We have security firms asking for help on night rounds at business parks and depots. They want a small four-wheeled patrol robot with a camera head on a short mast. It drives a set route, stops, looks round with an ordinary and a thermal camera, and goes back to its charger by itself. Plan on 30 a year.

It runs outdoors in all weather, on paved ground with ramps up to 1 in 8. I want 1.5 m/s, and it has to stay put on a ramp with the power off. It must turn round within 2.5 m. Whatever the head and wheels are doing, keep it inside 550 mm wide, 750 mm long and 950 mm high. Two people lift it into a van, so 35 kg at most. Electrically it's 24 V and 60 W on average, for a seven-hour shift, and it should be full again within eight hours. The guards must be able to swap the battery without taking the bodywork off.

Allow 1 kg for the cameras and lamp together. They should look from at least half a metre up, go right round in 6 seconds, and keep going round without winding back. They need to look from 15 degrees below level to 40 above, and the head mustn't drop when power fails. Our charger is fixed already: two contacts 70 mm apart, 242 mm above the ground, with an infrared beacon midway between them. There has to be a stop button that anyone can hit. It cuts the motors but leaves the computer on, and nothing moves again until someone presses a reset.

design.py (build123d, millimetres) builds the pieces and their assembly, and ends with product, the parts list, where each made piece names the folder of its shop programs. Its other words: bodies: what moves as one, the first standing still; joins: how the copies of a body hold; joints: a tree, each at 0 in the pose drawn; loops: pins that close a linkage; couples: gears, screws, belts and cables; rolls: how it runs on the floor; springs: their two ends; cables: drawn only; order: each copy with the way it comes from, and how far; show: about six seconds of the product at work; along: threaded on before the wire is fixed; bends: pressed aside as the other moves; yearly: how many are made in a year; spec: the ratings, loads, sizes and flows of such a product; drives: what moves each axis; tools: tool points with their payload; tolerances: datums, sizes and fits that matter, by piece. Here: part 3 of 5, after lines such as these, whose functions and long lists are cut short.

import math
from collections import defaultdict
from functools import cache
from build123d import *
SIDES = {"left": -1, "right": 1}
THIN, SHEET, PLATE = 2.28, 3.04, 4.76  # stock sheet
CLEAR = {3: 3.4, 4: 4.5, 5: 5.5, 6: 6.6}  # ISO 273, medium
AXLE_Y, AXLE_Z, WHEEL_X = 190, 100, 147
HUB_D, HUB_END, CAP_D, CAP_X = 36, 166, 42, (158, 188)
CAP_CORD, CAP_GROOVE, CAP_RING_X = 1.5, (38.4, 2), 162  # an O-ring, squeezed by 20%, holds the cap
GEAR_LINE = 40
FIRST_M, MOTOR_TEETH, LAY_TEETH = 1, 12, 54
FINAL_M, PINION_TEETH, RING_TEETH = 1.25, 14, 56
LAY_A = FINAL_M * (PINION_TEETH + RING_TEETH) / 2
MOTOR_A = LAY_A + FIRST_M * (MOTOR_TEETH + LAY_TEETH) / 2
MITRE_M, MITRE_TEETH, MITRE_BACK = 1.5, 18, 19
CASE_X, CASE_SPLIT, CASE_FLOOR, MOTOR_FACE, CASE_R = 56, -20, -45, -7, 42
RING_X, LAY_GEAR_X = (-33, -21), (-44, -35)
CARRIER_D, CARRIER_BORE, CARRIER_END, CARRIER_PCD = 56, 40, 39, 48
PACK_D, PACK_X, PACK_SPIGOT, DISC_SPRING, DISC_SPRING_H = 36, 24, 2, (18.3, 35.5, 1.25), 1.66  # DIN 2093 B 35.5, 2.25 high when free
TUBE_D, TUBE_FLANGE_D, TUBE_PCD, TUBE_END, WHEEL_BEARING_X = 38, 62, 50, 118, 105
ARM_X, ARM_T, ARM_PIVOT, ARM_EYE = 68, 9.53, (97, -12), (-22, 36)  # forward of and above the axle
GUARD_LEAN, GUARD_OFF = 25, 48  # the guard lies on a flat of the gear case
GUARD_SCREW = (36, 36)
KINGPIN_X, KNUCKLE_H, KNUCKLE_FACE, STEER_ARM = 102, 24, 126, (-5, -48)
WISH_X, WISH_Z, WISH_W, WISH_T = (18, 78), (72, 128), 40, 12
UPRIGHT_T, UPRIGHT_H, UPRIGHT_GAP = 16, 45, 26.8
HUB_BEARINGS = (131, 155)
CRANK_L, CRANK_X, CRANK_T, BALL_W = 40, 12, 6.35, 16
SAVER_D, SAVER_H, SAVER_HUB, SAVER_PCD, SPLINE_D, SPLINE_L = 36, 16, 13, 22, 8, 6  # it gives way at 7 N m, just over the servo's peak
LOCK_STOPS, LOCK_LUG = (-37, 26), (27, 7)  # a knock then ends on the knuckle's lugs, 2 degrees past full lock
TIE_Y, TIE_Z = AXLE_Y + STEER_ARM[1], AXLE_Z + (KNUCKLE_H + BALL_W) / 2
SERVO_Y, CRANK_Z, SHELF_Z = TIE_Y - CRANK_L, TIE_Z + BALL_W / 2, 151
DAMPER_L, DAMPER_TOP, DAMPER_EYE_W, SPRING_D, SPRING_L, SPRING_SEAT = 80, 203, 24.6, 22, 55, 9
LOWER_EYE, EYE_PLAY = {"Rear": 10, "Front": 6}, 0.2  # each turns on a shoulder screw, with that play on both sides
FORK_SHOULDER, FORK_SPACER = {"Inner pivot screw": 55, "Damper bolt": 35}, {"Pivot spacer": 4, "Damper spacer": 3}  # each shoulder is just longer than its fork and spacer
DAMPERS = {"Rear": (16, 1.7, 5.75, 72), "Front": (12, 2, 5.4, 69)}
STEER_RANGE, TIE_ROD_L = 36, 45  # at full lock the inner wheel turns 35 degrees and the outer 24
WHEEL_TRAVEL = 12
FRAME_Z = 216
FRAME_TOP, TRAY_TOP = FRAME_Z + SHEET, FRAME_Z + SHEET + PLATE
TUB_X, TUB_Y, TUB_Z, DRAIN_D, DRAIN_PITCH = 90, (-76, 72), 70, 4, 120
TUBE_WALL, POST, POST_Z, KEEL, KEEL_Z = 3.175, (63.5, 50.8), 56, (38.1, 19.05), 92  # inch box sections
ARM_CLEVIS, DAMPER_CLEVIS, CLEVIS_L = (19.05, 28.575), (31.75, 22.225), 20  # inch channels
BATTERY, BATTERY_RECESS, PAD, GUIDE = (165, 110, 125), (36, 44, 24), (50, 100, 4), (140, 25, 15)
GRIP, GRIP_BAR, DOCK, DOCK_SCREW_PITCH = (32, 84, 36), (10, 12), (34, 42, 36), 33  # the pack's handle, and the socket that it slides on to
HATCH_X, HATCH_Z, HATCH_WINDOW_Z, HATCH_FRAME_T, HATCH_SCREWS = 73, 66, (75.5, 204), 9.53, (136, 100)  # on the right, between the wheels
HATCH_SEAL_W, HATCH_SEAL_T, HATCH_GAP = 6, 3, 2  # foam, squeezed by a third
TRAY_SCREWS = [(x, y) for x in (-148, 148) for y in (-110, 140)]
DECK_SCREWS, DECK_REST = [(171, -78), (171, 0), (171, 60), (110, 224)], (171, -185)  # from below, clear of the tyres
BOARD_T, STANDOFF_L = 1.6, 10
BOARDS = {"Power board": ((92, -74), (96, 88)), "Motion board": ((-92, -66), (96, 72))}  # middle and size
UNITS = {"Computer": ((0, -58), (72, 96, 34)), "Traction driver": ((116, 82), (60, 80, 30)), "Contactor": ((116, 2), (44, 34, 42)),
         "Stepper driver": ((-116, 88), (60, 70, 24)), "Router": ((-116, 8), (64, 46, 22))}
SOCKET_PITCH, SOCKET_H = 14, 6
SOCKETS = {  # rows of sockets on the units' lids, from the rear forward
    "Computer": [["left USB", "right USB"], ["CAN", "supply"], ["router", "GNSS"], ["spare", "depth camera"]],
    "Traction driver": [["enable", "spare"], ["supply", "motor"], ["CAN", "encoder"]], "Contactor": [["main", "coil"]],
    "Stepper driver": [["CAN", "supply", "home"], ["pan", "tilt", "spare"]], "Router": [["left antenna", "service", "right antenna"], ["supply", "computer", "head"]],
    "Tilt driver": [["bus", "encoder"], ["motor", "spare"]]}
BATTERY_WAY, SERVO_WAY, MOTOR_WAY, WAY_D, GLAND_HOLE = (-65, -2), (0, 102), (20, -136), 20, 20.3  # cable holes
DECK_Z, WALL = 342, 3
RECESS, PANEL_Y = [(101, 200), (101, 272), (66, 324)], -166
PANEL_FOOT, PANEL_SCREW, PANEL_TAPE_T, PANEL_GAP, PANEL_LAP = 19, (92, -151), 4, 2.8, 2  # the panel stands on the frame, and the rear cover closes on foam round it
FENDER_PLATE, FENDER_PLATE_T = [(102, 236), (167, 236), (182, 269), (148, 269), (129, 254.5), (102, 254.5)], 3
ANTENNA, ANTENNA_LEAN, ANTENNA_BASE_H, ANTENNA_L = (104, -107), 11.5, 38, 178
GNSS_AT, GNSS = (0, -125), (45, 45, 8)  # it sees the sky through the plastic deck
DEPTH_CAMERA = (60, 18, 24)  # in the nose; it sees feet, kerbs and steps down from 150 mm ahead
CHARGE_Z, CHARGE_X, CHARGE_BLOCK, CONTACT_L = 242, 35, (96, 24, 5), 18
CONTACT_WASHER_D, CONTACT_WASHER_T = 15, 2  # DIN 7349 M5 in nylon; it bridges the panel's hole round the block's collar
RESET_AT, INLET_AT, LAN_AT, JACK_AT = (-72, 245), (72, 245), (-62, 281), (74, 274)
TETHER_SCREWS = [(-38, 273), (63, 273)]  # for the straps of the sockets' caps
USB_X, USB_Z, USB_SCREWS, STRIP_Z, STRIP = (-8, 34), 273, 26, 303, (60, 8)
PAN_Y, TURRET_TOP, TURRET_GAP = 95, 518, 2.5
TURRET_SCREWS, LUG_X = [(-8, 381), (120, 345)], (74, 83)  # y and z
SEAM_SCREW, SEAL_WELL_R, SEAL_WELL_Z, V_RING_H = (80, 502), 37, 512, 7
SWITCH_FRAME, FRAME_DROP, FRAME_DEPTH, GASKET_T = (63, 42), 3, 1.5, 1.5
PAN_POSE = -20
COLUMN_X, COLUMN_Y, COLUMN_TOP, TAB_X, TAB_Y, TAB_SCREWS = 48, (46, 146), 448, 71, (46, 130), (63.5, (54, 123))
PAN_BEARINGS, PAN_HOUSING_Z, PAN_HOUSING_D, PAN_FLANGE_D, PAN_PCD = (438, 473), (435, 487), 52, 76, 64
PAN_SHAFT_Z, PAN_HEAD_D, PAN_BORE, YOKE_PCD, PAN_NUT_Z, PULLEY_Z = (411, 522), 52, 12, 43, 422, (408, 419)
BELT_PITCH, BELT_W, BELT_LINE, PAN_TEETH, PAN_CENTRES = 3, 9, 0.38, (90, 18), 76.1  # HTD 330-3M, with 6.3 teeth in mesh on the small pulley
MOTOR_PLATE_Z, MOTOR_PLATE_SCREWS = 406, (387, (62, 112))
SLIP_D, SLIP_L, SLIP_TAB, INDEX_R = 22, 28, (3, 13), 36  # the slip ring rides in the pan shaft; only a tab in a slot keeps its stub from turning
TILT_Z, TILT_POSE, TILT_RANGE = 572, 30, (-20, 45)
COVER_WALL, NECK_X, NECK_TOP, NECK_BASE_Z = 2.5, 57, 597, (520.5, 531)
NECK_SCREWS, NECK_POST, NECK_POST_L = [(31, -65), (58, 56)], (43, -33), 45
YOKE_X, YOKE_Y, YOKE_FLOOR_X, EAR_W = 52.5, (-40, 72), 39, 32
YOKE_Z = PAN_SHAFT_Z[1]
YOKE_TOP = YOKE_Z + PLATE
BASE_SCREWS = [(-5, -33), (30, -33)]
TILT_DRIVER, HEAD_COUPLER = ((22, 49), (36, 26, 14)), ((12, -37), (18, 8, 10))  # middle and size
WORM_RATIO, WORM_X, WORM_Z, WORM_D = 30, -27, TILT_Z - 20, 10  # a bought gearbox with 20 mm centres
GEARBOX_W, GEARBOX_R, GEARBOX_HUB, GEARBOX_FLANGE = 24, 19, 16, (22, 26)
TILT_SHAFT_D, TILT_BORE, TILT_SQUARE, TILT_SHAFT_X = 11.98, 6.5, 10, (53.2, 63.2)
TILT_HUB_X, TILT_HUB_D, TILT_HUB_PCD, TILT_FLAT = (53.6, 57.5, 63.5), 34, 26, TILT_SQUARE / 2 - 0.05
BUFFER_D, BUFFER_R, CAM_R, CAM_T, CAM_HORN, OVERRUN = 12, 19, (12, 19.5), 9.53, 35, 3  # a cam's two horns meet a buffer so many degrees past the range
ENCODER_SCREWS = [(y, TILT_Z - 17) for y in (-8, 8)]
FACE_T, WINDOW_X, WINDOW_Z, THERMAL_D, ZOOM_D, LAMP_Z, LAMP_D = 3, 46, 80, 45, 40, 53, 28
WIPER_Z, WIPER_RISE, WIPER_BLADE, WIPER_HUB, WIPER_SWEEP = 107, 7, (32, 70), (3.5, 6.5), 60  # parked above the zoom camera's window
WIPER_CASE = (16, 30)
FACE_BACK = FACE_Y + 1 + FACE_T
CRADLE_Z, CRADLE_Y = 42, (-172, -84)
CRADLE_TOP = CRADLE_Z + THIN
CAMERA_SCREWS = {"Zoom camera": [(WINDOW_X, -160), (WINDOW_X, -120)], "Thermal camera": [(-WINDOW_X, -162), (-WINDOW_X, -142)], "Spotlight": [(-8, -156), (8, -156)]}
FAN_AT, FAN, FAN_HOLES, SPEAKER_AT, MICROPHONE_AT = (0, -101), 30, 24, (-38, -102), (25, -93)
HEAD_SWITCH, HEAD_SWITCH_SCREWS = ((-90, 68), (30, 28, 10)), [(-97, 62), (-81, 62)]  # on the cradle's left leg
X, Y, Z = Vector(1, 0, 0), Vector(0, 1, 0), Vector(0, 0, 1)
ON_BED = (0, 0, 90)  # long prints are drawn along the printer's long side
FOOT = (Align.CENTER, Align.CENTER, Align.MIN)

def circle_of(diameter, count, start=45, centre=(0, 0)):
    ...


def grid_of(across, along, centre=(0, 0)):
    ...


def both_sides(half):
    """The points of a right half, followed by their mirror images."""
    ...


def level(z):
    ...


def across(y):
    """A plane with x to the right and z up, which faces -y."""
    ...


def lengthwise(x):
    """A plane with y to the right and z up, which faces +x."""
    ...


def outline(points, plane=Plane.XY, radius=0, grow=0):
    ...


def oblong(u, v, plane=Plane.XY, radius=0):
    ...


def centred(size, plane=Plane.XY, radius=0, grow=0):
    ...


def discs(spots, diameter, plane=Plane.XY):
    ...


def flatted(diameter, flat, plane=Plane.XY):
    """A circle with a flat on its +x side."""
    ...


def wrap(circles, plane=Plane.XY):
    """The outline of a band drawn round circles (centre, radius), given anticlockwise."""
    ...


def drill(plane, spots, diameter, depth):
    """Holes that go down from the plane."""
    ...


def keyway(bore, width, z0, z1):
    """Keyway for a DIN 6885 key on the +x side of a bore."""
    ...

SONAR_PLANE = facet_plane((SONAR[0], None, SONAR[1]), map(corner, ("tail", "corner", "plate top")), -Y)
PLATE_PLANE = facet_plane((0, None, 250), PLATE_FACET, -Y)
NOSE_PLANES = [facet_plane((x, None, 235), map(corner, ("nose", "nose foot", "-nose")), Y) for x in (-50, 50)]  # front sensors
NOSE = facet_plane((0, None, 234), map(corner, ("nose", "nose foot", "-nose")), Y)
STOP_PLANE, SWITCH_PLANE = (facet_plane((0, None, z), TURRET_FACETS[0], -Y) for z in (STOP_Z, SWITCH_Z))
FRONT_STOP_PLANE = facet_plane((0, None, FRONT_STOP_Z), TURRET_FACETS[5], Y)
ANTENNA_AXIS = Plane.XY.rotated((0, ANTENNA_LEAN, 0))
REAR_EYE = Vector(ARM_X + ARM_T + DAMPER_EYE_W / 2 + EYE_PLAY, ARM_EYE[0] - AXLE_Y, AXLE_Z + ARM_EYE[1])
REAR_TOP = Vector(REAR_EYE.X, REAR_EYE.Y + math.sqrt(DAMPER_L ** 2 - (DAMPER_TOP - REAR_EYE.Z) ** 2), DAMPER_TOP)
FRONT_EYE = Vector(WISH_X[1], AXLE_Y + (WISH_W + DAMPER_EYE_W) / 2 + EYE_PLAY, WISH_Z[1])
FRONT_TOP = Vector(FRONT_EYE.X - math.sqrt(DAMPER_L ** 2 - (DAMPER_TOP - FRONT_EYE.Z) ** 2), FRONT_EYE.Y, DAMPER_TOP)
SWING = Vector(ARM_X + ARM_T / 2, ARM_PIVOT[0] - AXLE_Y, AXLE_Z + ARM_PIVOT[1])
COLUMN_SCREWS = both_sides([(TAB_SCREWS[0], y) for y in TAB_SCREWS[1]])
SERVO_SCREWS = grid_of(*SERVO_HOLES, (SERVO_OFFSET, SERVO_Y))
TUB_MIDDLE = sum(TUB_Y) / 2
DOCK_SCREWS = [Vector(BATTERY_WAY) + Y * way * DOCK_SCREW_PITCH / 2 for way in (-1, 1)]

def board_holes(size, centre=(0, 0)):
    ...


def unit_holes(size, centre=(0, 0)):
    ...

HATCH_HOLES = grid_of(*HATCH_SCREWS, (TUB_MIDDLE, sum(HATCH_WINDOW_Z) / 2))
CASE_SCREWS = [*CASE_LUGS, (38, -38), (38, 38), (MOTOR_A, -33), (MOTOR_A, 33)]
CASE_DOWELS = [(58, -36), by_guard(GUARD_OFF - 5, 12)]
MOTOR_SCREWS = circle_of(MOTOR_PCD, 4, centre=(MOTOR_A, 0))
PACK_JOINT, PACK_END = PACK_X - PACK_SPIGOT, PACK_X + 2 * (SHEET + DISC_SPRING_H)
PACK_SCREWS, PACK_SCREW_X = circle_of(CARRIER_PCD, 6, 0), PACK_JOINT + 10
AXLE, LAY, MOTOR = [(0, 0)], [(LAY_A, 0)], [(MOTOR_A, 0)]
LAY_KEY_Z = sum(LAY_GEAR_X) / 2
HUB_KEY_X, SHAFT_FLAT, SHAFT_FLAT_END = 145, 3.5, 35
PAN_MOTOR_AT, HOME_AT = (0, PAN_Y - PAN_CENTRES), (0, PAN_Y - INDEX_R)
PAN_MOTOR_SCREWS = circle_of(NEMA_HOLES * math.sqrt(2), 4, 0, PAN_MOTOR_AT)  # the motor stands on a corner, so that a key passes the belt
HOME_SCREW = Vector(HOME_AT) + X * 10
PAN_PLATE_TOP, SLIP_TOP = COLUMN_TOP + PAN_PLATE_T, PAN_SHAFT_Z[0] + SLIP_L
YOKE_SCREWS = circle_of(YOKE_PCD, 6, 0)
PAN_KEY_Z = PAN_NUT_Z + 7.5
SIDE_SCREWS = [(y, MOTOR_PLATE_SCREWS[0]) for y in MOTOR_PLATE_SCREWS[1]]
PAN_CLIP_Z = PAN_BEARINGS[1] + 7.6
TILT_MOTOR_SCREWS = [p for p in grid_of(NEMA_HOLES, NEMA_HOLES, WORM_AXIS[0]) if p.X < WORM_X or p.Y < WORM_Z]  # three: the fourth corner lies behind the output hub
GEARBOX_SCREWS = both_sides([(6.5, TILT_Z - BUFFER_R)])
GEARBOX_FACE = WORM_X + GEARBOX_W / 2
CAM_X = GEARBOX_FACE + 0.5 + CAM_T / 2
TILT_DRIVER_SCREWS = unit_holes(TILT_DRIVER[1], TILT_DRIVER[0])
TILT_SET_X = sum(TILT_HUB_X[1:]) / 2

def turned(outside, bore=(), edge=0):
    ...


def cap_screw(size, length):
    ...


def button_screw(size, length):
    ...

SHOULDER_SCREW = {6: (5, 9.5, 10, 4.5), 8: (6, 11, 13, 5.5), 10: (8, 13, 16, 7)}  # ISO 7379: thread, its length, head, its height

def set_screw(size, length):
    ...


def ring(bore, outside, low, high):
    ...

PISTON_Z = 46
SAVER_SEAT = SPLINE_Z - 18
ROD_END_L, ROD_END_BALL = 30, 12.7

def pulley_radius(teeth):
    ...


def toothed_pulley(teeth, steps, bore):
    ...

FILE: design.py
@cache
def make_pan_pulley():
    with BuildPart() as pulley:
        add(toothed_pulley(PAN_TEETH[0], [(64, PULLEY_Z[1], PAN_NUT_Z + 4), (42, PAN_NUT_Z, PAN_HOUSING_Z[0] - 2), (33.5, PAN_NUT_Z, PAN_BEARINGS[0])], 30.02))
        drill(level(PAN_NUT_Z), AXLE, 55, PAN_NUT_Z - PULLEY_Z[0])  # dished round the shaft nut, which brings the belt close to the motor's bearing
        keyway(30, 4, PAN_NUT_Z, PAN_BEARINGS[0])
        drill(level(PULLEY_Z[1]), [(0, -INDEX_R)], 6, 11)  # the home sensor sees this hole
    return pulley.part


@cache
def make_motor_pulley():
    low, high = PULLEY_Z
    return toothed_pulley(PAN_TEETH[1], [(21, low - 1, low), (21, high, high + 1), (16, high + 1, high + 8)], 5)


@cache
def make_pan_belt():
    band = lambda more: wrap([((0, 0), pulley_radius(PAN_TEETH[0]) + more), ((0, -PAN_CENTRES), pulley_radius(PAN_TEETH[1]) + more)], level(sum(PULLEY_Z) / 2))
    with BuildPart() as belt:  # its teeth are left off
        extrude(band(2 * BELT_LINE), BELT_W / 2, both=True)
        extrude(band(0), BELT_W / 2, both=True, mode=Mode.SUBTRACT)
    return belt.part


@cache
def make_shaft_nut():
    with BuildPart() as part:
        add(ring(30, 45, -7, 0))
        with PolarLocations(22.5, 4):
            Box(4, 5, 20, mode=Mode.SUBTRACT)
    return part.part


@cache
def make_slip_ring():
    return ring(7.9, SLIP_D, PAN_SHAFT_Z[0], SLIP_TOP)


@cache
def make_slip_ring_rotor():
    low, (wide, reach) = MOTOR_PLATE_Z - SHEET - 2, SLIP_TAB
    with BuildPart() as stub:
        extrude(discs(AXLE, 7.8, level(low)), SLIP_TOP - 1 - low)
        extrude(oblong((-wide / 2, wide / 2), (0, reach), level(low)), SHEET + 4)
    return stub.part


@cache
def make_home_sensor():
    """It hangs under the motor plate, and looks up through it."""
    with BuildPart() as sensor:
        extrude(oblong((-5, 5), (-5, 5)), -12)
        extrude(oblong((-5, 14), (-5, 5)), -2.5)
        extrude(discs(AXLE, 7.6), SHEET)
        drill(Plane.XY, [HOME_SCREW - Vector(HOME_AT)], CLEAR[3], 2.5)
    return sensor.part


ENCODER_X = YOKE_X - PLATE


@cache
def make_tilt_encoder():
    with BuildPart() as encoder:
        extrude(oblong((-14, 14), (TILT_Z - 22, TILT_Z + 14), lengthwise(ENCODER_X), 4), -9)
        drill(lengthwise(ENCODER_X), [(0, TILT_Z)], 17.2, 9)
        drill(lengthwise(ENCODER_X), ENCODER_SCREWS, 3, 7)
    return encoder.part


BATTERY_X, BATTERY_Z = THIN - TUB_X + PAD[2] + BATTERY[0] / 2, TUB_Z + THIN + PAD[2]


@cache
def make_battery():
    end, top = BATTERY[0] / 2, level(BATTERY[2])
    with BuildPart() as pack:
        extrude(oblong((-BATTERY[0] / 2, BATTERY[0] / 2), (-BATTERY[1] / 2, BATTERY[1] / 2), radius=6), BATTERY[2])
        # Its blade contacts (two power and two signal poles) lie in a recess; turned or upside down, the pack butts on the dock
        long, wide, deep = BATTERY_RECESS
        extrude(oblong((-end, long - end), (-wide / 2, wide / 2), top), -deep, mode=Mode.SUBTRACT)
        extrude(oblong((-12, 12), (BATTERY[2] - 15, BATTERY[2] - 7), lengthwise(long - end), 2), -10)
        long, wide, deep = GRIP  # four fingers hook behind the bar
        extrude(oblong((end - long, end), (-wide / 2, wide / 2), top), -deep, mode=Mode.SUBTRACT)
        extrude(oblong((end - GRIP_BAR[0], end), (BATTERY[2] - GRIP_BAR[1], BATTERY[2]), Plane.XZ, 3), wide / 2, both=True)
    return pack.part


@cache
def make_battery_dock():
    """It hangs under the frame plate; its lead leaves upward, through the grommet."""
    socket = BATTERY_Z + BATTERY[2] - FRAME_Z - 11
    with BuildPart() as dock:
        extrude(centred(DOCK, radius=3), -DOCK[2])
        extrude(oblong((-12.3, 12.3), (socket - 4, socket + 4), lengthwise(DOCK[0] / 2), 2), -12, mode=Mode.SUBTRACT)  # its sprung contacts grip the blades
        chamfer(dock.faces().sort_by(Axis.X)[-1].inner_wires()[0].edges(), 1.5)
        drill(Plane.XY, [p - Vector(BATTERY_WAY) for p in DOCK_SCREWS], 4, 10)
    return dock.part


EAR_T = 4


@cache
def boxed_unit(name):
    """A cased unit with two ears, and keyed sockets on its lid."""
    wide, long, high = size = UNITS.get(name, TILT_DRIVER)[1]
    with BuildPart() as unit:
        extrude(oblong((-wide / 2, wide / 2), (-long / 2, long / 2), radius=2), high)
        extrude(oblong((-10, 10), (-long / 2 - 9, long / 2 + 9), radius=2), EAR_T)
        with Locations((0, 0, high)), GridLocations(SOCKET_PITCH, SOCKET_PITCH, len(SOCKETS[name][0]), len(SOCKETS[name])):
            Box(11, 9, SOCKET_H, align=FOOT)
        drill(level(EAR_T), unit_holes(size), CLEAR[3], EAR_T)
    return unit.part


@cache
def make_grommet():
    """Its lower lip lines the hole in the frame plate."""
    return turned([(WAY_D + 2, -SHEET, 0), (WAY_D, 0, PLATE), (WAY_D + 4, PLATE, PLATE + 1.5)], [(11, -SHEET, PLATE + 1.5)])


@cache
def make_cable_gland():
    return turned([(20, -9, 0), (24, 0, 19)], [(14, -9, 8), (11, 8, 19)])  # the rubber insert that closes round its cables is left off


@cache
def make_v_ring():
    bore, tip = PAN_HEAD_D / 2 - 0.6, -0.7  # its bore of 45 is stretched on the shaft and its lip is bent back by 2; only part of each is drawn
    with BuildPart() as seal:
        revolve(outline([(bore, 1.5), (bore + 4, tip), (bore + 5, tip), (bore + 5, 0.6), (bore + 2, 2.2), (bore + 5, 2.2), (bore + 3, V_RING_H), (bore, V_RING_H)], Plane.XZ), Axis.Z)
    return seal.part


@cache
def fitting(thread, depth, *above):
    """A panel fitting: its threaded barrel lies below z = 0, and its steps (diameter, to z) above."""
    tops = [0, *[z for _, z in above]]
    return turned([(thread, -depth, 0), *[(d, low, high) for (d, high), low in zip(above, tops)]], edge=0.4)


@cache
def make_stop_button():
    with BuildPart() as button:
        add(turned([(22, -32, 0), (26, 0, 3), (16, 3, 8), (32, 8, 15)]))
        fillet(button.edges().sort_by(Axis.Z)[-1], 5)
    return button.part


@cache
def make_usb_socket():
    with BuildPart() as socket:
        extrude(wrap([((side * USB_SCREWS / 2, 0), 5) for side in (-1, 1)]), -8)
        extrude(oblong((-9, 9), (-5, 5), radius=2), -24)
        extrude(oblong((-6.3, 6.3), (-2.6, 2.6)), -9, mode=Mode.SUBTRACT)  # USB type A
        drill(Plane.XY, both_sides([(USB_SCREWS / 2, 0)]), 3, 8)
    return socket.part


@cache
def make_light_strip():
    with BuildPart() as strip:
        extrude(oblong((-STRIP[0] / 2, STRIP[0] / 2), (-STRIP[1] / 2, STRIP[1] / 2), radius=1), 1.5)
        extrude(oblong((2.5 - STRIP[0] / 2, STRIP[0] / 2 - 2.5), (-2.2, 2.2), radius=1), -7)
    return strip.part

def camera(name, x, size, lens, back):
    """A block camera on its foot, looking toward -y."""
    screws = CAMERA_SCREWS[name]
    with BuildPart() as part:
        extrude(oblong((x - size / 2, x + size / 2), (WINDOW_Z - size / 2, WINDOW_Z + size / 2), across(back), 3), back + 166)
        extrude(discs([(x, WINDOW_Z)], lens, across(-166)), 8)
        drill(across(-174), [(x, WINDOW_Z)], lens - 8, 2)
        drill(across(-174), [(x, WINDOW_Z)], lens - 20, 4)
        extrude(oblong((x - 8, x + 8), (screws[0][1] - 4, screws[1][1] + 4), level(CRADLE_TOP)), WINDOW_Z - CRADLE_TOP)
        drill(level(CRADLE_TOP), screws, 3, -7)
    return part.part


@cache
def make_zoom_camera():
    return camera("Zoom camera", WINDOW_X, 42, 36, -106)


@cache
def make_thermal_camera():
    return camera("Thermal camera", -WINDOW_X, 36, 32, -134)


@cache
def make_spotlight():
    with BuildPart() as lamp:
        extrude(discs([(0, LAMP_Z)], LAMP_D, across(CRADLE_Y[0] - 0.5)), CRADLE_Y[0] - 1 - FACE_BACK)
        extrude(oblong((-14, 14), (CRADLE_Y[0] - 0.5, -151), level(CRADLE_TOP)), 22)
        with Locations((0, -159, CRADLE_TOP + 10)), GridLocations(5, 0, 5, 1):
            Box(2.5, 18, 14, align=FOOT, mode=Mode.SUBTRACT)
        drill(across(FACE_BACK + 0.5), circle_of(13, 3, 90, (0, LAMP_Z)), 10, 1)
        drill(level(CRADLE_TOP), CAMERA_SCREWS["Spotlight"], 3, -7)
    return lamp.part


@cache
def make_head_switch():
    """Its back is z = 0."""
    middle, size = HEAD_SWITCH
    with BuildPart() as switch:
        extrude(centred(size, radius=2), size[2])
        with Locations((0, 0, size[2])), GridLocations(SOCKET_PITCH, SOCKET_PITCH, 2, 2):
            Box(9, 5, 3, align=FOOT)
        drill(Plane.XY, [Vector(p) - Vector(middle) for p in HEAD_SWITCH_SCREWS], 3, -5)
    return switch.part


@cache
def make_wiper_motor():
    """z = 0 is the outside of the face plate."""
    side, length = WIPER_CASE
    with BuildPart() as motor:
        extrude(centred((side, side), level(-FACE_T), 2), -length)
        extrude(discs(AXLE, 8, level(-FACE_T)), FACE_T + 3)
        drill(level(3), AXLE, 5.1, 15.1)
    return motor.part


@cache
def make_wiper_shaft():
    with BuildPart() as shaft:
        add(turned([(5, -12, WIPER_HUB[0])]))
        extrude(flatted(5, 2.1), WIPER_HUB[1] - 0.2)
        drill(level(WIPER_HUB[1]), AXLE, 3, 8)
    return shaft.part


@cache
def make_wiper_arm():
    low, high = WIPER_HUB
    with BuildPart() as arm:
        extrude(wrap([((0, 0), 4.5), ((2, WIPER_RISE), 2.5)], level(low)), high - low)
        extrude(wrap([((2, WIPER_RISE), 2.5), ((WIPER_BLADE[1] - 2.5, WIPER_RISE), 2.5)], level(low)), 1.5)
        extrude(oblong((WIPER_BLADE[1] - 17, WIPER_BLADE[1] - 2), (WIPER_RISE - 2, WIPER_RISE + 2), level(low), 1), high - low)  # the blade's clip
        extrude(flatted(5.04, 2.12), high, mode=Mode.SUBTRACT)
    return arm.part


@cache
def make_wiper_blade():
    """Its lip is drawn 0.3 into the face."""
    with BuildPart() as blade:
        section = [(WIPER_RISE + y, z) for y, z in both_sides([(0.4, -0.3), (1.5, 2), (1.5, WIPER_HUB[0])])]
        extrude(outline(section, lengthwise(WIPER_BLADE[0])), WIPER_BLADE[1] - WIPER_BLADE[0])
    return blade.part


@cache
def make_depth_camera():
    """Its bezel lies on z = 0."""
    with BuildPart() as part:
        extrude(centred(DEPTH_CAMERA, radius=3), -DEPTH_CAMERA[2])
        extrude(centred(DEPTH_CAMERA, radius=5, grow=2.5), 1.5)
        drill(level(1.5), [(x, 0) for x in (-18, 0, 18)], 11, 0.8)
    return part.part


def block(size, radius=2):
    with BuildPart() as part:
        extrude(centred(size, radius=radius), size[2])
    return part.part


@cache
def make_fan():
    with BuildPart() as fan:
        extrude(oblong(*[(-FAN / 2, FAN / 2)] * 2, radius=2), 10)
        add(ring(13, FAN - 2, 0, 10), mode=Mode.SUBTRACT)
        with PolarLocations(10, 4):
            Box(9, 1.5, 2, align=FOOT)
        drill(level(10), grid_of(FAN_HOLES, FAN_HOLES), 3.2, 10)
    return fan.part


# ---------------------------------------------------------------- where each copy goes, what holds it, and when it is fitted

SCREWS = {  # name: standard, size, length; those in metal are fitted with thread lock
    "Carrier screw": ("ISO4762", 4, 16), "Clutch screw": ("ISO4762", 3, 16), "Case screw": ("ISO4762", 5, 45), "Motor screw": ("ISO4762", 5, 16),
    "Tube screw": ("ISO4762", 5, 30), "Guard screw": ("ISO7380", 5, 10), "Rod end screw": ("ISO7380", 6, 25),
    "Crank screw": ("ISO4762", 3, 12), "Saver screw": ("ISO4762", 4, 25), "Servo screw": ("ISO4762", 3, 8), "Plate screw": ("ISO7380", 5, 10),
    "Column screw": ("ISO7380", 5, 16), "Dock screw": ("ISO7380", 4, 16), "Unit screw": ("ISO7380", 3, 8), "Sensor screw": ("ISO7380", 3, 6),
    "Hatch screw": ("ISO7380", 4, 10), "Board screw": ("ISO7380", 3, 6), "Cover screw": ("ISO7380", 4, 8), "Turret screw": ("ISO4762", 4, 10),
    "Pan housing screw": ("ISO7380", 5, 12), "Motor plate screw": ("ISO7380", 4, 8), "Pan motor screw": ("ISO7380", 3, 6), "Slip ring screw": ("ISO4026", 3, 3),
    "Yoke screw": ("ISO4762", 4, 12), "Gearbox screw": ("ISO7380", 4, 12), "Tilt motor screw": ("ISO7380", 3, 8), "Driver screw": ("ISO7380", 3, 12),
    "Neck screw": ("ISO7380", 3, 8), "Head screw": ("ISO7380", 3, 6), "Hub screw": ("ISO7380", 4, 8), "Fan screw": ("ISO7380", 3, 16), "Hub set screw": ("ISO4026", 4, 6)}

places, bodies = defaultdict(list), defaultdict(list, frame=[])
joins, joints, loops, couples, springs = [], [], [], [], []


def screw(name):
    standard, size, length = SCREWS[name]
    return {"ISO4762": cap_screw, "ISO7380": button_screw, "ISO4026": set_screw}[standard](size, length)


def facing(point, way, x_way=None):
    return Plane(point, x_dir=x_way, z_dir=way).location


def upon(plane, spots, within=Location()):
    return [within * plane.location * Pos(Vector(p)) for p in spots]


def under(plane, spots, within=Location()):
    return [p * Rot(180, 0, 0) for p in upon(plane, spots, within)]


def way_of(location, way=Z):
    return (location * Pos(way)).position - location.position


class Bench:
    """A sub-assembly: its steps, in the order in which they are done."""

    def __init__(self, name, body="frame"):
        self.name, self.body, self.steps = name, body, []

    def copy(self, name, where, body=None):
        places[name].append(where)
        bodies[body or self.body].append(copy := f"{name}-{len(places[name])}")
        return copy

    def step(self, copies, way=None, travel=0, **more):
        self.steps.append({"put": copies, **(more or {"from": way, "travel": travel})})

    def put(self, name, where=Location(), way=None, travel=40, body=None, **held):
        """Fits one copy, which comes along its own z unless a way is given. held: press=, glue=, weld= or clamp= what it is joined to."""
        copy = self.copy(name, where, body)
        self.step([copy], way or way_of(where), travel)
        joins.extend([copy, other, how] for how, others in held.items() for other in ([others] if isinstance(others, str) else others))
        return copy

    def each(self, name, wheres, travel=None, body=None, **held):
        copies = [self.copy(name, where, body) for where in wheres]
        self.step(copies, way_of(wheres[0]), travel or (SCREWS[name][2] + 2 if name in SCREWS else 12))
        joins.extend([copy, other, how] for how, other in held.items() for copy in copies)
        return copies

    def unit(self, names, where, unit_bodies, way=None, travel=40):
        """Fits the fixed and the moving part of a bought unit together."""
        copies = [self.copy(name, where, body) for name, body in zip(names, unit_bodies)]
        self.step(copies, way or way_of(where), travel)
        return copies

    def bearing(self, number, where, inner, outer, way=None, travel=40):
        return self.unit([f"Bearing {number} inner", f"Bearing {number} outer"], where, (inner, outer), way, travel)

    def take(self, other, way=None, travel=0, **more):
        self.steps.append({"group": other.name, "steps": other.steps})
        self.step(["@" + other.name], way, travel, **more)


def hinge(moves, on, at, axis, swing=None, name=None, **more):
    joints.append({"name": name or moves, "type": "hinge", "on": on, "moves": moves, "at": at, "axis": axis, **({"range": [-swing, swing]} if swing else {}), **more})


def seat(*pairs):
    joins.extend([a, b, "press"] for a, b in pairs)


def handed(side, p):
    return Vector(side * p.X, p.Y, p.Z)


REAR_AXLE, GEAR_WAY = Vector(0, -AXLE_Y, AXLE_Z), Y.rotate(Axis.X, GEAR_LINE)
GEARS = facing(REAR_AXLE, X, GEAR_WAY)
PAN = Pos(0, PAN_Y, 0)
NECK = PAN * Rot(0, 0, PAN_POSE)
HEAD = NECK * Pos(0, 0, TILT_Z) * Rot(-TILT_POSE, 0, 0)
OFF_BED = Rot(*ON_BED).inverse()
PANEL = across(PANEL_Y - THIN)


def weld_frame(bench):
    """TIG welds, in a jig; those round the battery's room are watertight."""
    tub = bench.put("Tub")
    rear, front = (bench.put("Bulkhead", across(y).location, way, weld=tub) for y, way in ((TUB_Y[0] + PLATE, -Y), (TUB_Y[1], Y)))
    hatch = bench.put("Hatch frame", lengthwise(HATCH_X).location, weld=[tub, rear, front])
    for side in SIDES.values():
        bench.put("Arm clevis", facing((side * SWING.X, TUB_Y[0], SWING.Z), Z, -X), -Y, weld=[rear, hatch] if side > 0 else rear)
    bench.put("Servo shelf", way=Y, weld=front)
    keel = bench.put("Keel", facing((0, TUB_Y[1], KEEL_Z), Y, -X), weld=front)
    post = bench.put("Front post", Pos(0, AXLE_Y, 0), Y, weld=keel)
    lid = Bench("frame plate with nuts")
    plate = lid.put("Frame plate", Pos(0, 0, FRAME_Z), weld=[tub, rear, front, hatch, post])
    lid.each("Clinch nut M5", under(level(FRAME_Z), TRAY_SCREWS + COLUMN_SCREWS), press=plate)
    lid.each("Clinch nut M4", under(level(FRAME_Z), both_sides([PANEL_SCREW])), press=plate)
    bench.take(lid, Z, 40)
    for side in SIDES.values():
        for top, pin in (REAR_TOP, X), (FRONT_TOP, Y):
            bench.put("Damper clevis", facing((side * top.X, top.Y, FRAME_Z), pin.cross(-Z), pin), -Z, weld=plate)


def build_differential():
    bench = Bench("differential", "carrier")
    carrier = bench.put("Differential carrier", GEARS)
    bench.put("Side gear", GEARS, -X, 50, "right rear wheel")
    for name, way in ("front spider", GEAR_WAY), ("rear spider", -GEAR_WAY):
        bench.put("Spider pinion", facing(REAR_AXLE, way, X) * Rot(0, 0, 180 / MITRE_TEETH), -X, 45, name)
        hinge(name, "carrier", REAR_AXLE + way * 15, way)
    bench.put("Cross pin", facing(REAR_AXLE - GEAR_WAY * 27.5, GEAR_WAY), travel=60, press=carrier)
    bench.put("Side gear", facing(REAR_AXLE, -X, GEAR_WAY), body="left rear wheel")
    gear = bench.put("Ring gear", GEARS, -X)
    bench.each("Carrier screw", under(level(RING_X[0] + 4.5), circle_of(CARRIER_PCD, 4), GEARS))
    bench.put("Friction disc", GEARS * Pos(0, 0, PACK_X), body="right rear wheel")  # a half shaft keeps both flats in line until the cover is tight
    for where in Pos(0, 0, PACK_X + SHEET), Pos(0, 0, PACK_END - SHEET) * Rot(180, 0, 0):
        bench.put("Disc spring", GEARS * where, X, body="right rear wheel")
    bench.put("Friction disc", GEARS * Pos(0, 0, PACK_END - SHEET), body="right rear wheel")
    cover = bench.put("Clutch cover", GEARS)
    bench.each("Clutch screw", upon(level(PACK_SCREW_X), PACK_SCREWS, GEARS))
    for z, way, hub in (CASE_FLOOR - 7, -X, gear), (CARRIER_END, X, cover):
        seat((bench.bearing("6804", GEARS * Pos(0, 0, z), "carrier", "axle", way)[0], hub))
    couples.extend([
        {"follows": "front spider", "drive": "left rear wheel", "ratio": 1, "between": ["Spider pinion-1", "Side gear-2"]},
        {"follows": "rear spider", "drive": "left rear wheel", "ratio": 1, "between": ["Spider pinion-2", "Side gear-2"]},
        {"follows": "right rear wheel", "drive": "front spider", "ratio": -1, "between": ["Side gear-1", "Spider pinion-1"]}])
    return bench


def build_layshaft():
    bench, lay = Bench("intermediate shaft", "layshaft"), GEARS * Pos(LAY_A, 0, 0) * Rot(0, 0, 180 / PINION_TEETH)
    shaft = bench.put("Pinion shaft", lay)
    bench.put("Gear key", lay * Pos(6, 0, LAY_KEY_Z), way_of(lay, X))
    bench.put("Intermediate gear", lay, -X, press=shaft)
    for z, way in (CASE_FLOOR - 7, -X), (CASE_SPLIT, X):
        seat((bench.bearing("608", lay * Pos(0, 0, z), "layshaft", "axle", way)[0], shaft))
    return bench


def build_drive_axle():
    hinge("axle", "frame", SWING, X, round(math.degrees(WHEEL_TRAVEL / ARM_PIVOT[0])), "rear swing")
    hinge("carrier", "axle", REAR_AXLE, X, name="drive")
    hinge("layshaft", "axle", REAR_AXLE + GEAR_WAY * LAY_A, X)
    hinge("drive rotor", "axle", REAR_AXLE + GEAR_WAY * MOTOR_A, X)
    couples.extend([
        {"follows": "layshaft", "drive": "drive", "ratio": -RING_TEETH / PINION_TEETH, "between": ["Pinion shaft-1", "Ring gear-1"]},
        {"follows": "drive rotor", "drive": "layshaft", "ratio": -LAY_TEETH / MOTOR_TEETH, "between": ["Drive rotor-1", "Intermediate gear-1"]}])
    bench = Bench("drive axle", "axle")
    case = bench.put("Gear case", GEARS)
    bench.each("Dowel", upon(level(CASE_SPLIT - 9), CASE_DOWELS, GEARS), press=case)
    train = Bench("gear train")  # the ring gear lies between the intermediate gear and a bearing, so both shafts go in together, in mesh
    train.take(build_differential(), X, 60)
    train.take(build_layshaft(), GEAR_WAY, 50)
    bench.take(train, X, 60)
    bench.put("Differential case", GEARS, travel=70)  # on liquid gasket
    bench.each("Case screw", under(level(-CASE_X), CASE_SCREWS, GEARS))
    mesh = 180 / MOTOR_TEETH - 180 / PINION_TEETH * LAY_TEETH / MOTOR_TEETH
    motor = GEARS * Pos(MOTOR_A, 0, MOTOR_FACE)
    bench.step([bench.copy("Drive motor", motor), bench.copy("Drive rotor", motor * Rot(0, 0, mesh), "drive rotor")], X, 110)
    bench.each("Motor screw", upon(level(MOTOR_FACE + 7), MOTOR_SCREWS, GEARS))
    for hand, side in SIDES.items():
        wheel, out, keyed = f"{hand} rear wheel", facing(REAR_AXLE, X * side, Y), facing(REAR_AXLE, X * side, GEAR_WAY)
        hinge(wheel, "carrier", REAR_AXLE + X * side * CARRIER_END, X)
        half = Bench(f"{hand} axle tube", "axle")
        tube = half.put("Axle tube", out)
        half.put("Lip seal", out * Pos(0, 0, CASE_X - 3), X * -side, press=tube)
        bench.take(half, X * side, 70)
        bench.put("Half shaft", keyed, travel=115, body=wheel)
        seat((bench.bearing("6002", out * Pos(0, 0, WHEEL_BEARING_X), wheel, "axle", travel=85)[1], tube))  # the wheel nut clamps the inner ring
        bench.put("Tube circlip", out * Pos(0, 0, WHEEL_BEARING_X + 9.05), travel=75)
        arm = bench.put("Trailing arm", facing(REAR_AXLE + X * (side * SWING.X - ARM_T / 2), X, Y), X * side, 120)
        for way in (X, -X):
            bench.put("Pivot bush", facing(handed(side, SWING) + way * ARM_T / 2, way), travel=8, press=arm)
        bench.each("Tube screw", upon(level(ARM_X + ARM_T), circle_of(TUBE_PCD, 4), out))  # flange and threads are sealed with liquid gasket
        bench.put("Hub key", keyed * Pos(7.5, 0, HUB_KEY_X), GEAR_WAY, 10, wheel)
    return bench


def fit_fork_pivot(robot, name, spacer, middle, way, width):
    """A shoulder screw through a fork, with its head toward way. The nut seats on the shoulder, so the fork stays open."""
    length, head = FORK_SHOULDER[name], middle + way * (width / 2 + FORK_SPACER[spacer])
    robot.put(spacer, facing(middle + way * width / 2, way), travel=10)
    robot.put(name, facing(head, way), travel=length + 12)
    robot.put("Lock nut M5", facing(head - way * length, -way), travel=SHOULDER_SCREW[6][1] + 0.1)


def fit_damper(robot, name, top, eye, pin, arm, way):
    """A coil-over damper from a clevis under the frame plate to an eye on the arm; pin points from the upper bolt's head to its nut."""
    down, end = (eye - top).normalized(), "Rear" if arm == "axle" else "Front"
    foot = eye - down * SPRING_SEAT
    spring = robot.copy(f"{end} damper spring", facing(foot, -down), name)
    robot.step([robot.copy(f"{end} damper body", facing(top, down, pin), name), robot.copy(f"{end} damper rod", facing(eye, -down, pin), name + " rod"), spring], way, 30)
    fit_fork_pivot(robot, "Damper bolt", "Damper spacer", top, -pin, DAMPER_CLEVIS[0])
    hinge(name, "frame", top, pin, 15)
    joints.append({"name": name + " stroke", "type": "slide", "on": name, "moves": name + " rod", "at": top + down * (DAMPER_L - PISTON_Z), "axis": down, "range": [-DAMPERS[end][0], DAMPERS[end][0]]})
    loops.append({"between": [name + " rod", arm], "at": eye, "axis": pin})
    springs.append({"copy": spring, "from": [name + " rod", foot], "to": [name, foot - down * SPRING_L]})


def hang_rear_axle(robot):
    robot.take(build_drive_axle(), path=[[0, -20, 0], [0, 0, -160]])
    for hand, side in SIDES.items():
        pivot, out = handed(side, SWING), X * side
        robot.put("Arm pivot screw", facing(pivot + out * ARM_CLEVIS[0] / 2, out))
        robot.put("Lock nut M6", facing(pivot + out * (ARM_CLEVIS[0] / 2 - 20), -out), travel=12)
        fit_damper(robot, f"{hand} rear damper", handed(side, REAR_TOP), handed(side, REAR_EYE), -out, "axle", -Y)  # its nut lies inboard, clear of the tyre
        robot.put("Damper screw", facing(handed(side, REAR_EYE) + out * (DAMPER_EYE_W / 2 + EYE_PLAY), out), body="axle")
    guard = Pos(REAR_AXLE) * Rot(90 - GUARD_LEAN, 0, 0) * Pos(0, 0, GUARD_OFF)
    robot.put("Guard", guard, way=-Y, body="axle")
    robot.each("Guard screw", upon(level(THIN), both_sides([GUARD_SCREW]), guard), body="axle")


def build_upright(hand, side):
    centre, out, name = Vector(side * KINGPIN_X, AXLE_Y, AXLE_Z), X * side, f"{hand} upright"
    swivel = Bench(f"{hand} knuckle with stub", f"{hand} knuckle")
    knuckle = swivel.put("Knuckle", facing(centre, Z * side, out))
    for way in (Z, -Z):
        swivel.put("Pivot bush", facing(centre + way * KNUCKLE_H / 2, way), press=knuckle)
    swivel.put("Stub axle", facing((0, AXLE_Y, AXLE_Z), out, Z))  # with thread lock
    bench = Bench(name + " with knuckle", name)
    upright = bench.put("Upright", facing(centre, Y * -side, out))
    for way in (Y, -Y):
        bench.each("Wishbone bush", [facing(Vector(side * WISH_X[1], AXLE_Y, z) + way * UPRIGHT_T / 2, way) for z in WISH_Z], press=upright)
    bench.take(swivel, out, 30)
    bench.put("Kingpin", Pos(centre + Z * UPRIGHT_H / 2), travel=60)
    bench.put("Lock nut M6", facing(centre - Z * UPRIGHT_H / 2, -Z))
    return bench


def hang_front_corner(robot, hand, side):
    out, arms = X * side, [f"{hand} lower wishbone", f"{hand} upper wishbone"]
    inner, outer = ([Vector(side * x, AXLE_Y, z) for z in WISH_Z] for x in WISH_X)
    swing = round(math.degrees(math.asin(WHEEL_TRAVEL / (WISH_X[1] - WISH_X[0]))), 1)
    for arm, pivot in zip(arms, inner):
        bench = Bench(arm + " with bushes", arm)
        bone = bench.put("Wishbone", facing(pivot, Z, out))
        for way in (Y, -Y):
            bench.put("Wishbone bush", facing(pivot + way * WISH_W / 2, way), press=bone)
        robot.take(bench, out, 30)
        fit_fork_pivot(robot, "Inner pivot screw", "Pivot spacer", pivot, Y, POST[1])
    robot.take(build_upright(hand, side), out, 30)
    fit_damper(robot, f"{hand} front damper", handed(side, FRONT_TOP), handed(side, FRONT_EYE), -Y, arms[1], (out * 2 - Z).normalized())
    for arm, pivot, name, length in zip(arms, outer, ("Lower pivot screw", "Upper pivot screw"), (40, 65)):
        head = pivot + Y * (length - WISH_W / 2)
        robot.put(name, facing(head, Y), travel=length + 12, body=arm)
        robot.put("Lock nut M5", facing(pivot - Y * WISH_W / 2, -Y), travel=12, body=arm)
    hinge(arms[0], "frame", inner[0], Y * -side, swing)
    hinge(arms[1], "frame", inner[1], Y * -side, 15)
    hinge(f"{hand} upright", arms[0], outer[0], Y * side, 15)
    hinge(f"{hand} knuckle", f"{hand} upright", Vector(side * KINGPIN_X, AXLE_Y, AXLE_Z), Z * side, name=f"{hand} kingpin", range=list(LOCK_STOPS))
    hinge(f"{hand} front wheel", f"{hand} knuckle", Vector(side * WHEEL_X, AXLE_Y, AXLE_Z), X)
    loops.append({"between": [arms[1], f"{hand} upright"], "at": outer[1], "axis": Y})


def fit_steering(robot):
    hinge("crank", "frame", Vector(0, SERVO_Y, SHELF_Z), Z, STEER_RANGE, "steer")
    shelf = Pos(0, SERVO_Y, SHELF_Z)
    robot.step([robot.copy("Steering servo", shelf), robot.copy("Servo shaft", shelf, "crank")], path=[[0, 0, 19], [-260, 0, 0]])
    robot.each("Servo screw", under(level(SHELF_Z - SHEET), SERVO_SCREWS))
    bench = Bench("steering linkage", "crank")
    bench.put("Servo saver", shelf)
    bench.put("Steering crank", Pos(0, SERVO_Y, CRANK_Z))
    bench.each("Crank screw", upon(level(CRANK_Z + CRANK_T), circle_of(SAVER_PCD, 4, centre=(0, SERVO_Y))))
    for hand, side in SIDES.items():
        name, out = f"{hand} tie rod", X * side
        inner, outer = (Vector(side * x, TIE_Y, TIE_Z) for x in (CRANK_X, KINGPIN_X + STEER_ARM[0]))
        rod = Bench(name + " with ends", name)
        rod.put("Tie rod", facing((inner + outer) / 2 + out * TIE_ROD_L / 2, out))
        for ball, way, body in (inner, out, "crank"), (outer, -out, f"{hand} knuckle"):
            rod.put("Tie rod nut", facing(ball + way * ROD_END_L, way, Y), -way)
            rod.unit(["Rod end", "Rod end ball"], facing(ball, Z, way), (name, body), -way)
        bench.take(rod, -Z, 20)
        bench.each("Rod end screw", [facing(inner - Z * BALL_W / 2, -Z)])
        joints.append({"name": name, "type": "ball", "on": "crank", "moves": name, "at": inner, "axis": Z, "range": {"tilt": [-12, 12], "lean": [-12, 12], "turn": [-50, 50]}})
        loops.append({"between": [name, f"{hand} knuckle"], "type": "ball", "at": outer, "axis": Z})
    robot.take(bench, path=[[0, 0, -SPLINE_L - 0.5], [0, -8, 0], [-210, 0, 0]])
    robot.each("Saver screw", under(level(SAVER_SEAT), AXLE, shelf), 70, "crank")


def fit_wheels(robot):
    for hand, side in SIDES.items():
        for end, out in ("rear", facing(REAR_AXLE, X * side, GEAR_WAY)), ("front", facing((0, AXLE_Y, AXLE_Z), X * side, Z)):
            body = f"{hand} {end} wheel"
            wheel = Bench(body + " with tyre", body)
            rim_copy = wheel.put(f"{end.title()} rim", out)
            wheel.put("Tyre", out * Pos(0, 0, WHEEL_X), X * -side, 70, glue=rim_copy)
            if end == "front":
                for z in reversed(HUB_BEARINGS):
                    seat((wheel.bearing("6001", out * Pos(0, 0, z), f"{hand} knuckle", body, X * -side, 50)[1], rim_copy))
                    if z == HUB_BEARINGS[1]:
                        wheel.put("Hub spacer", out * Pos(0, 0, HUB_BEARINGS[0] + 8), X * -side, body=f"{hand} knuckle")
                wheel.put("Hub circlip", out * Pos(0, 0, HUB_BEARINGS[0] - 1.25), X * -side)
            robot.take(wheel, X * side, 75)
            size, z, thick, holder = (10, HUB_END, 4, body) if end == "rear" else (8, HUB_BEARINGS[1] + 8, 1.6, f"{hand} knuckle")
            robot.put(f"Washer M{size}", out * Pos(0, 0, z), body=holder)
            robot.put(f"Lock nut M{size}", out * Pos(0, 0, z + thick), body=holder)
            cap = Bench(body + "'s cap", body)
            shell = cap.put("Hub cap", out)
            cap.put("Cap ring", out * Pos(0, 0, CAP_RING_X), X * -side, 10, press=[shell, rim_copy])
            robot.take(cap, X * side, 40)


def fit_battery(robot):
    """It slides in between foam blocks and on to its dock, on the finished robot."""
    middle, face = BATTERY_Z + BATTERY[2] / 2, HATCH_X + HATCH_FRAME_T
    linings = [("Battery pad", facing((THIN - TUB_X, TUB_MIDDLE, middle), X, Z), "Tub-1")]
    for k, (way, y) in enumerate(zip((-1, 1), TUB_Y)):
        linings += [("Battery pad", Pos(way * 40, TUB_MIDDLE, TUB_Z + THIN), "Tub-1"),
                    ("Battery guide", facing((-7, y - way * PLATE, middle), Y * -way, X), f"Bulkhead-{k + 1}"),
                    ("Battery guide", facing((-7, TUB_MIDDLE + way * 37, FRAME_Z), -Z, X), "Frame plate-1")]
    for name, where, wall in linings:  # self-adhesive
        robot.step([lining := robot.copy(name, where)], path=[way_of(where) * 16, X * 200])
        joins.append([lining, wall, "glue"])
    robot.put("Hatch seal", lengthwise(face).location, glue="Hatch frame-1")
    robot.put("Battery", Pos(BATTERY_X, TUB_MIDDLE, BATTERY_Z), X, 300)
    bench = Bench("hatch with pad")
    hatch = bench.put("Hatch", lengthwise(face + HATCH_GAP).location)
    bench.put("Battery pad", facing((face + HATCH_GAP, TUB_MIDDLE, middle), -X, Z), glue=hatch)
    bench.each("Hatch spacer", under(lengthwise(face + HATCH_GAP), HATCH_HOLES), glue=hatch)
    robot.take(bench, X, 130)
    robot.each("Washer M4", upon(lengthwise(face + HATCH_GAP + SHEET), HATCH_HOLES))
    robot.each("Hatch screw", upon(lengthwise(face + HATCH_GAP + SHEET + 0.8), HATCH_HOLES))


def fit_gland(bench, where, wall):
    bench.put("Cable gland", where)
    bench.put("Gland nut", where * Pos(0, 0, -wall) * Rot(180, 0, 0), travel=8)


def fit_electronics(robot):
    bench = Bench("electronics")
    plate = bench.put("Top plate", Pos(0, 0, FRAME_TOP))
    bench.put("Grommet", Pos(*BATTERY_WAY, FRAME_TOP))
    for name, (centre, size) in BOARDS.items():
        bench.each("Standoff", upon(level(FRAME_TOP), board_holes(size, centre)), press=plate)
        bench.put(name, Pos(*centre, FRAME_TOP + STANDOFF_L))
        bench.each("Board screw", upon(level(FRAME_TOP + STANDOFF_L + BOARD_T), board_holes(size, centre)))
    for name, (centre, size) in UNITS.items():
        bench.put(name, Pos(*centre, TRAY_TOP))
        bench.each("Unit screw", upon(level(TRAY_TOP + EAR_T), unit_holes(size, centre)))
    robot.take(bench, Z, 30)
    robot.each("Plate screw", upon(level(TRAY_TOP), TRAY_SCREWS))
    robot.step([robot.copy("Battery dock", Pos(*BATTERY_WAY, FRAME_Z))], path=[Z * -20, X * 260])
    robot.each("Dock screw", upon(level(TRAY_TOP), DOCK_SCREWS))
    robot.put("Column")
    robot.each("Column screw", upon(level(TRAY_TOP + THIN), COLUMN_SCREWS))
    robot.take(build_end_panel(), Z, 40)  # on a film of non-setting sealant
    robot.each("Cover screw", upon(level(FRAME_TOP + THIN), both_sides([PANEL_SCREW])))


def fit_pan_drive(robot):
    hinge("neck", "frame", Vector(0, PAN_Y, PAN_BEARINGS[1]), Z, name="pan")
    hinge("pan rotor", "frame", Vector(*PAN_MOTOR_AT, MOTOR_PLATE_Z), Z)
    couples.append({"follows": "pan rotor", "drive": "pan", "between": ["Motor pulley-1", "Pan pulley-1"], "belt": "Pan belt-1"})  # the teeth give exactly 5 to 1, the drawn rims 5.1
    bench, below = Bench("pan motor on its plate"), MOTOR_PLATE_Z - SHEET
    plate, inside = bench.put("Motor plate"), COLUMN_X - THIN - SHEET
    bench.each("Clinch nut M4", under(lengthwise(inside), SIDE_SCREWS), press=plate)
    bench.each("Clinch nut M4", upon(lengthwise(-inside), SIDE_SCREWS), press=plate)
    _, rotor = bench.unit(["Stepper motor", "Stepper rotor"], Pos(*PAN_MOTOR_AT, below) * Rot(0, 0, 45), ("frame", "pan rotor"), -Z)
    bench.each("Pan motor screw", upon(level(MOTOR_PLATE_Z), PAN_MOTOR_SCREWS))
    bench.put("Motor pulley", Pos(PAN_MOTOR_AT), body="pan rotor", clamp=rotor)
    bench.put("Home sensor", Pos(*HOME_AT, below), -Z)
    bench.each("Sensor screw", under(level(below - 2.5), [HOME_SCREW]))
    bench.step([bench.copy("Pan belt", PAN)], in_place="wound")  # an endless belt, looped over the motor pulley; it is tensioned once the spindle is in
    robot.take(bench, -Y, 100)
    robot.each("Motor plate screw", upon(lengthwise(COLUMN_X), SIDE_SCREWS))
    robot.each("Motor plate screw", under(lengthwise(-COLUMN_X), SIDE_SCREWS))

    bench = Bench("pan spindle")
    bench.put("Pan plate", Pos(0, 0, COLUMN_TOP))
    housing = bench.put("Pan housing", PAN)
    bench.each("Pan housing screw", upon(level(PAN_PLATE_TOP + 6), circle_of(PAN_PCD, 4), PAN))
    for z in PAN_BEARINGS:
        _, outer = bench.bearing("6806", PAN * Pos(0, 0, z), "neck", "frame", travel=55)  # the shaft nut clamps the inner rings
        if z == PAN_BEARINGS[0]:
            joins.append([outer, housing, "glue"])  # retaining compound
            bench.put("Pan spacer", PAN * Pos(0, 0, z + 7), travel=50, body="neck")
    bench.put("Wave washer", PAN * Pos(0, 0, PAN_BEARINGS[1] + 7))  # drawn flat, at its fitted height
    bench.put("Pan circlip", PAN * Pos(0, 0, PAN_CLIP_Z))
    track = bench.put("Seal ring", PAN, glue=housing)  # on silicone
    bench.step([collar := bench.copy("Turret collar", PAN * Pos(0, 0, SEAL_WELL_Z))], in_place="wound")
    joins.append([collar, track, "glue"])
    shaft = bench.put("Pan shaft", NECK, travel=85, body="neck")
    bench.unit(["Slip ring", "Slip ring rotor"], PAN, ("neck", "frame"), -Z)
    bench.each("Slip ring screw", [NECK * facing((-SLIP_D / 2 - 3, 0, PAN_KEY_Z), -X)], body="neck")
    bench.put("Cable bush", NECK * Pos(0, 0, YOKE_Z + 4), body="neck", glue=shaft)
    bench.put("Gear key", NECK * Pos(15, 0, PAN_KEY_Z), way_of(NECK, X), 15, "neck")
    bench.put("Pan pulley", NECK, -Z, body="neck")
    bench.put("Shaft nut", NECK * Pos(0, 0, PAN_NUT_Z), -Z, body="neck")
    robot.take(bench, Z, 60)
    robot.each("Plate screw", under(level(COLUMN_TOP - THIN), COLUMN_SCREWS))


def panel_fitting(bench, name, size, where, wall):
    bench.put(name, where)
    bench.put(f"Panel nut M{size}", where * Pos(0, 0, -wall) * Rot(180, 0, 0), travel=35)


def build_end_panel():
    bench = Bench("end panel with fittings")
    panel = bench.put("End panel", across(PANEL_Y).location)
    for name, size, spot in ("Reset button", 16, RESET_AT), ("Charging inlet", 16, INLET_AT), ("Network socket", 20, LAN_AT), ("Service socket", 8, JACK_AT):
        panel_fitting(bench, name, size, *upon(PANEL, [spot]), THIN)
    for x in USB_X:
        bench.put("USB socket", *upon(across(PANEL_Y), [(x, USB_Z)]), Y)
        bench.each("Sensor screw", upon(PANEL, [(x + side * USB_SCREWS / 2, USB_Z) for side in SIDES.values()]))
    bench.put("Light strip", *upon(PANEL, [(0, STRIP_Z)]), glue=panel)
    bench.each("Sensor screw", upon(PANEL, TETHER_SCREWS))
    bench.put("Panel tape", PANEL.location, glue=panel)
    holder = bench.put("Charging block", *upon(PANEL, [(0, CHARGE_Z)]))
    face, pins = PANEL.offset(CHARGE_BLOCK[2]), both_sides([(CHARGE_X, CHARGE_Z)])
    bench.put("Docking sensor", *upon(face, [(0, CHARGE_Z)]), glue=holder)
    bench.each("Charging contact", upon(face, pins), 22)
    bench.each("Insulating washer", under(across(PANEL_Y), pins), 15)
    bench.each("Lock nut M5", under(across(PANEL_Y + CONTACT_WASHER_T), pins), 15)
    return bench


def fit_fender_parts(bench, fender, side, deck_screws, turret_screw, sonar):
    bench.each("Insert M4", under(level(FRAME_TOP), [(side * x, y) for x, y in deck_screws]), press=fender)
    bench.each("Insert M4", [facing((side * LUG_X[1], *turret_screw), X * side)], press=fender)
    bench.put("Ultrasonic sensor", facing(handed(side, sonar.origin), handed(side, sonar.z_dir)), glue=fender)  # on a bead of silicone


def screw_turret(bench, turret_screw):
    for side in SIDES.values():
        bench.each("Turret screw", [facing((side * (LUG_X[1] + 4), *turret_screw), X * side)])

def build_rear_cover():
    bench, fenders = Bench("rear cover"), []
    deck = bench.put("Rear deck")
    for hand, side in SIDES.items():
        fenders.append(fender := bench.put(f"Rear fender {hand}", OFF_BED, Z, 200, glue=[deck, *fenders]))
        fit_fender_parts(bench, fender, side, DECK_SCREWS[:2], TURRET_SCREWS[0], SONAR_PLANE)
        bench.put("Fender plate", PLATE_PLANE.location * (Pos(0, 0, FENDER_PLATE_T) * Rot(0, 180, 0) if side < 0 else Pos()), -Y, glue=fender)
        foot = Pos(side * ANTENNA[0], ANTENNA[1], DECK_Z) * Rot(0, 0, 90 - 90 * side)
        bench.put("Antenna mount", foot)
        bench.put("Lock nut M6", foot * Pos(0, 0, -6) * Rot(180, 0, 0))
        bench.put("Antenna", foot * ANTENNA_AXIS.offset(ANTENNA_BASE_H).location)
    bench.put("GNSS antenna", facing((*GNSS_AT, DECK_Z - WALL), -Z), glue=deck)

    turret = Bench("turret with switches")
    shell = turret.put("Turret rear")
    turret.each("Insert M4", under(across(PAN_Y), both_sides([SEAM_SCREW])), press=shell)
    gasket = turret.put("Switch gasket", SWITCH_PLANE.offset(-FRAME_DEPTH).location, glue=shell)  # adhesive on both faces
    turret.put("Switch plate", SWITCH_PLANE.location, glue=gasket)
    panel_fitting(turret, "Emergency stop button", 22, STOP_PLANE.location, WALL)
    panel_fitting(turret, "Main switch", 22, SWITCH_PLANE.offset(THIN).location, THIN + GASKET_T + WALL)
    bench.take(turret, Z, 80)
    screw_turret(bench, TURRET_SCREWS[0])
    for hand, fender in zip(SIDES, fenders):
        bench.put(f"Deck tape {hand}", way=Y, travel=5, glue=fender)
        bench.put(f"Turret tape {hand}", way=Y, travel=5, glue=shell)
    return bench


def build_front_cover():
    bench, fenders = Bench("front cover"), []
    for hand, side in SIDES.items():
        fenders.append(bench.put(f"Front fender {hand}", OFF_BED, X * side, glue=[*fenders]))
        fit_fender_parts(bench, fenders[-1], side, DECK_SCREWS[2:], TURRET_SCREWS[1], NOSE_PLANES[1])
    bench.put("Depth camera", NOSE.location, glue=fenders)  # on a bead of silicone
    turret = Bench("turret front with stop button")
    turret.put("Turret front")
    panel_fitting(turret, "Emergency stop button", 22, FRONT_STOP_PLANE.location, WALL)
    bench.take(turret, Z, 80)
    screw_turret(bench, TURRET_SCREWS[1])
    return bench


def fit_covers(robot):
    """Each cover slides on under the finished neck, and off again for belt, boards and cables."""
    robot.put("Edge seal", Pos(0, 0, FRAME_Z), -Z, 8, glue="Frame plate-1")
    robot.take(build_rear_cover(), -Y, 320)
    robot.take(build_front_cover(), Y, 260)
    robot.each("Turret screw", under(across(PAN_Y + 4.5), both_sides([SEAM_SCREW])), 70)
    robot.each("Cover screw", under(level(FRAME_Z), both_sides(DECK_SCREWS)))


WORM, TILT_SHAFT = NECK * facing((WORM_X, GEARBOX_FLANGE[1], WORM_Z), -Y, Z), HEAD * facing((0, 0, 0), X, Z)


def build_tilt_drive():
    bench = Bench("tilt drive", "neck")
    bench.step([bench.copy("Tilt gearbox", NECK), bench.copy("Gearbox worm", WORM, "worm"), bench.copy("Gearbox wheel", TILT_SHAFT, "head")], Z, 40)
    bench.unit(["Stepper motor", "Stepper rotor"], WORM, ("neck", "worm"), -way_of(WORM))
    bench.each("Tilt motor screw", upon(across(GEARBOX_FLANGE[0]), TILT_MOTOR_SCREWS, NECK), 55)
    bench.put("Tilt buffer", NECK * facing((GEARBOX_FACE, 0, TILT_Z - BUFFER_R), X))
    bench.put("Stop cam", TILT_SHAFT * Pos(0, 0, CAM_X - CAM_T / 2), body="head")
    return bench


def fit_neck(robot):
    right = way_of(NECK, X)
    hinge("head", "neck", HEAD.position, -right, name="tilt", range=[end - TILT_POSE for end in TILT_RANGE])
    hinge("worm", "neck", WORM.position, -way_of(WORM))
    couples.append({"follows": "worm", "drive": "tilt", "ratio": WORM_RATIO, "between": ["Gearbox worm-1", "Gearbox wheel-1"], "unit": True})
    robot.put("V ring", PAN * Pos(0, 0, YOKE_Z - V_RING_H), body="neck", press="Pan shaft-1")
    bench, floor = Bench("yoke with base", "neck"), level(NECK_BASE_Z[1])
    yoke = bench.put("Yoke", NECK)
    base = bench.put("Neck base", NECK, travel=80)
    bench.each("Insert M3", upon(floor, both_sides([*NECK_SCREWS, NECK_POST]), NECK), press=base)
    bench.each("Neck post", upon(floor, both_sides([NECK_POST]), NECK))
    bench.each("Neck screw", upon(floor, BASE_SCREWS, NECK))
    bench.put("Tilt driver", *upon(floor, TILT_DRIVER[:1], NECK))
    bench.each("Driver screw", upon(floor.offset(EAR_T), TILT_DRIVER_SCREWS, NECK))
    bench.put("Head coupler", *upon(floor, HEAD_COUPLER[:1], NECK), glue=base)
    robot.take(bench, Z, 20)
    robot.each("Yoke screw", upon(level(YOKE_TOP), YOKE_SCREWS, NECK), body="neck")

    robot.take(build_tilt_drive(), Z, 70)
    robot.step([robot.copy("Tilt encoder", NECK, "neck"), magnet := robot.copy("Tilt encoder magnet", TILT_SHAFT * Pos(0, 0, ENCODER_X - 8.5), "head")], Z, 50)
    robot.each("Neck screw", upon(lengthwise(YOKE_X), ENCODER_SCREWS, NECK), body="neck")
    for side in SIDES.values():
        inner, outer = robot.bearing("F6801", HEAD * facing(X * side * YOKE_X, X * side), "head", "neck")
        joins.extend([[outer, yoke, "press"], [inner, "Tilt shaft-1", "glue"]])  # retaining compound
    shaft = robot.put("Tilt shaft", TILT_SHAFT, travel=130, body="head", glue=magnet)  # retaining compound
    robot.put("Spring pin", HEAD * Pos(CAM_X, 0, 0), body="head", press="Stop cam-1")
    robot.each("Gearbox screw", under(lengthwise(-YOKE_X), GEARBOX_SCREWS, NECK), body="neck")  # once the shaft has centred the gearbox
    robot.put("Head socket", TILT_SHAFT * Pos(0, 0, TILT_SHAFT_X[1]), body="head", glue=shaft)  # its lead is threaded first, and gets its housing in the neck
    for side in SIDES.values():
        robot.put("Tilt hub", HEAD * facing((0, 0, 0), X * side, Z), body="head")
    robot.step([robot.copy("Hub set screw", HEAD * Pos(side * TILT_SET_X, 0, TILT_FLAT + SCREWS["Hub set screw"][2]), "head") for side in SIDES.values()], way_of(HEAD), 15)
    robot.put("Neck cover", NECK, travel=75, body="neck")
    robot.each("Neck screw", upon(floor.offset(3), both_sides(NECK_SCREWS), NECK) + upon(floor.offset(NECK_POST_L + 3), both_sides([NECK_POST]), NECK), body="neck")
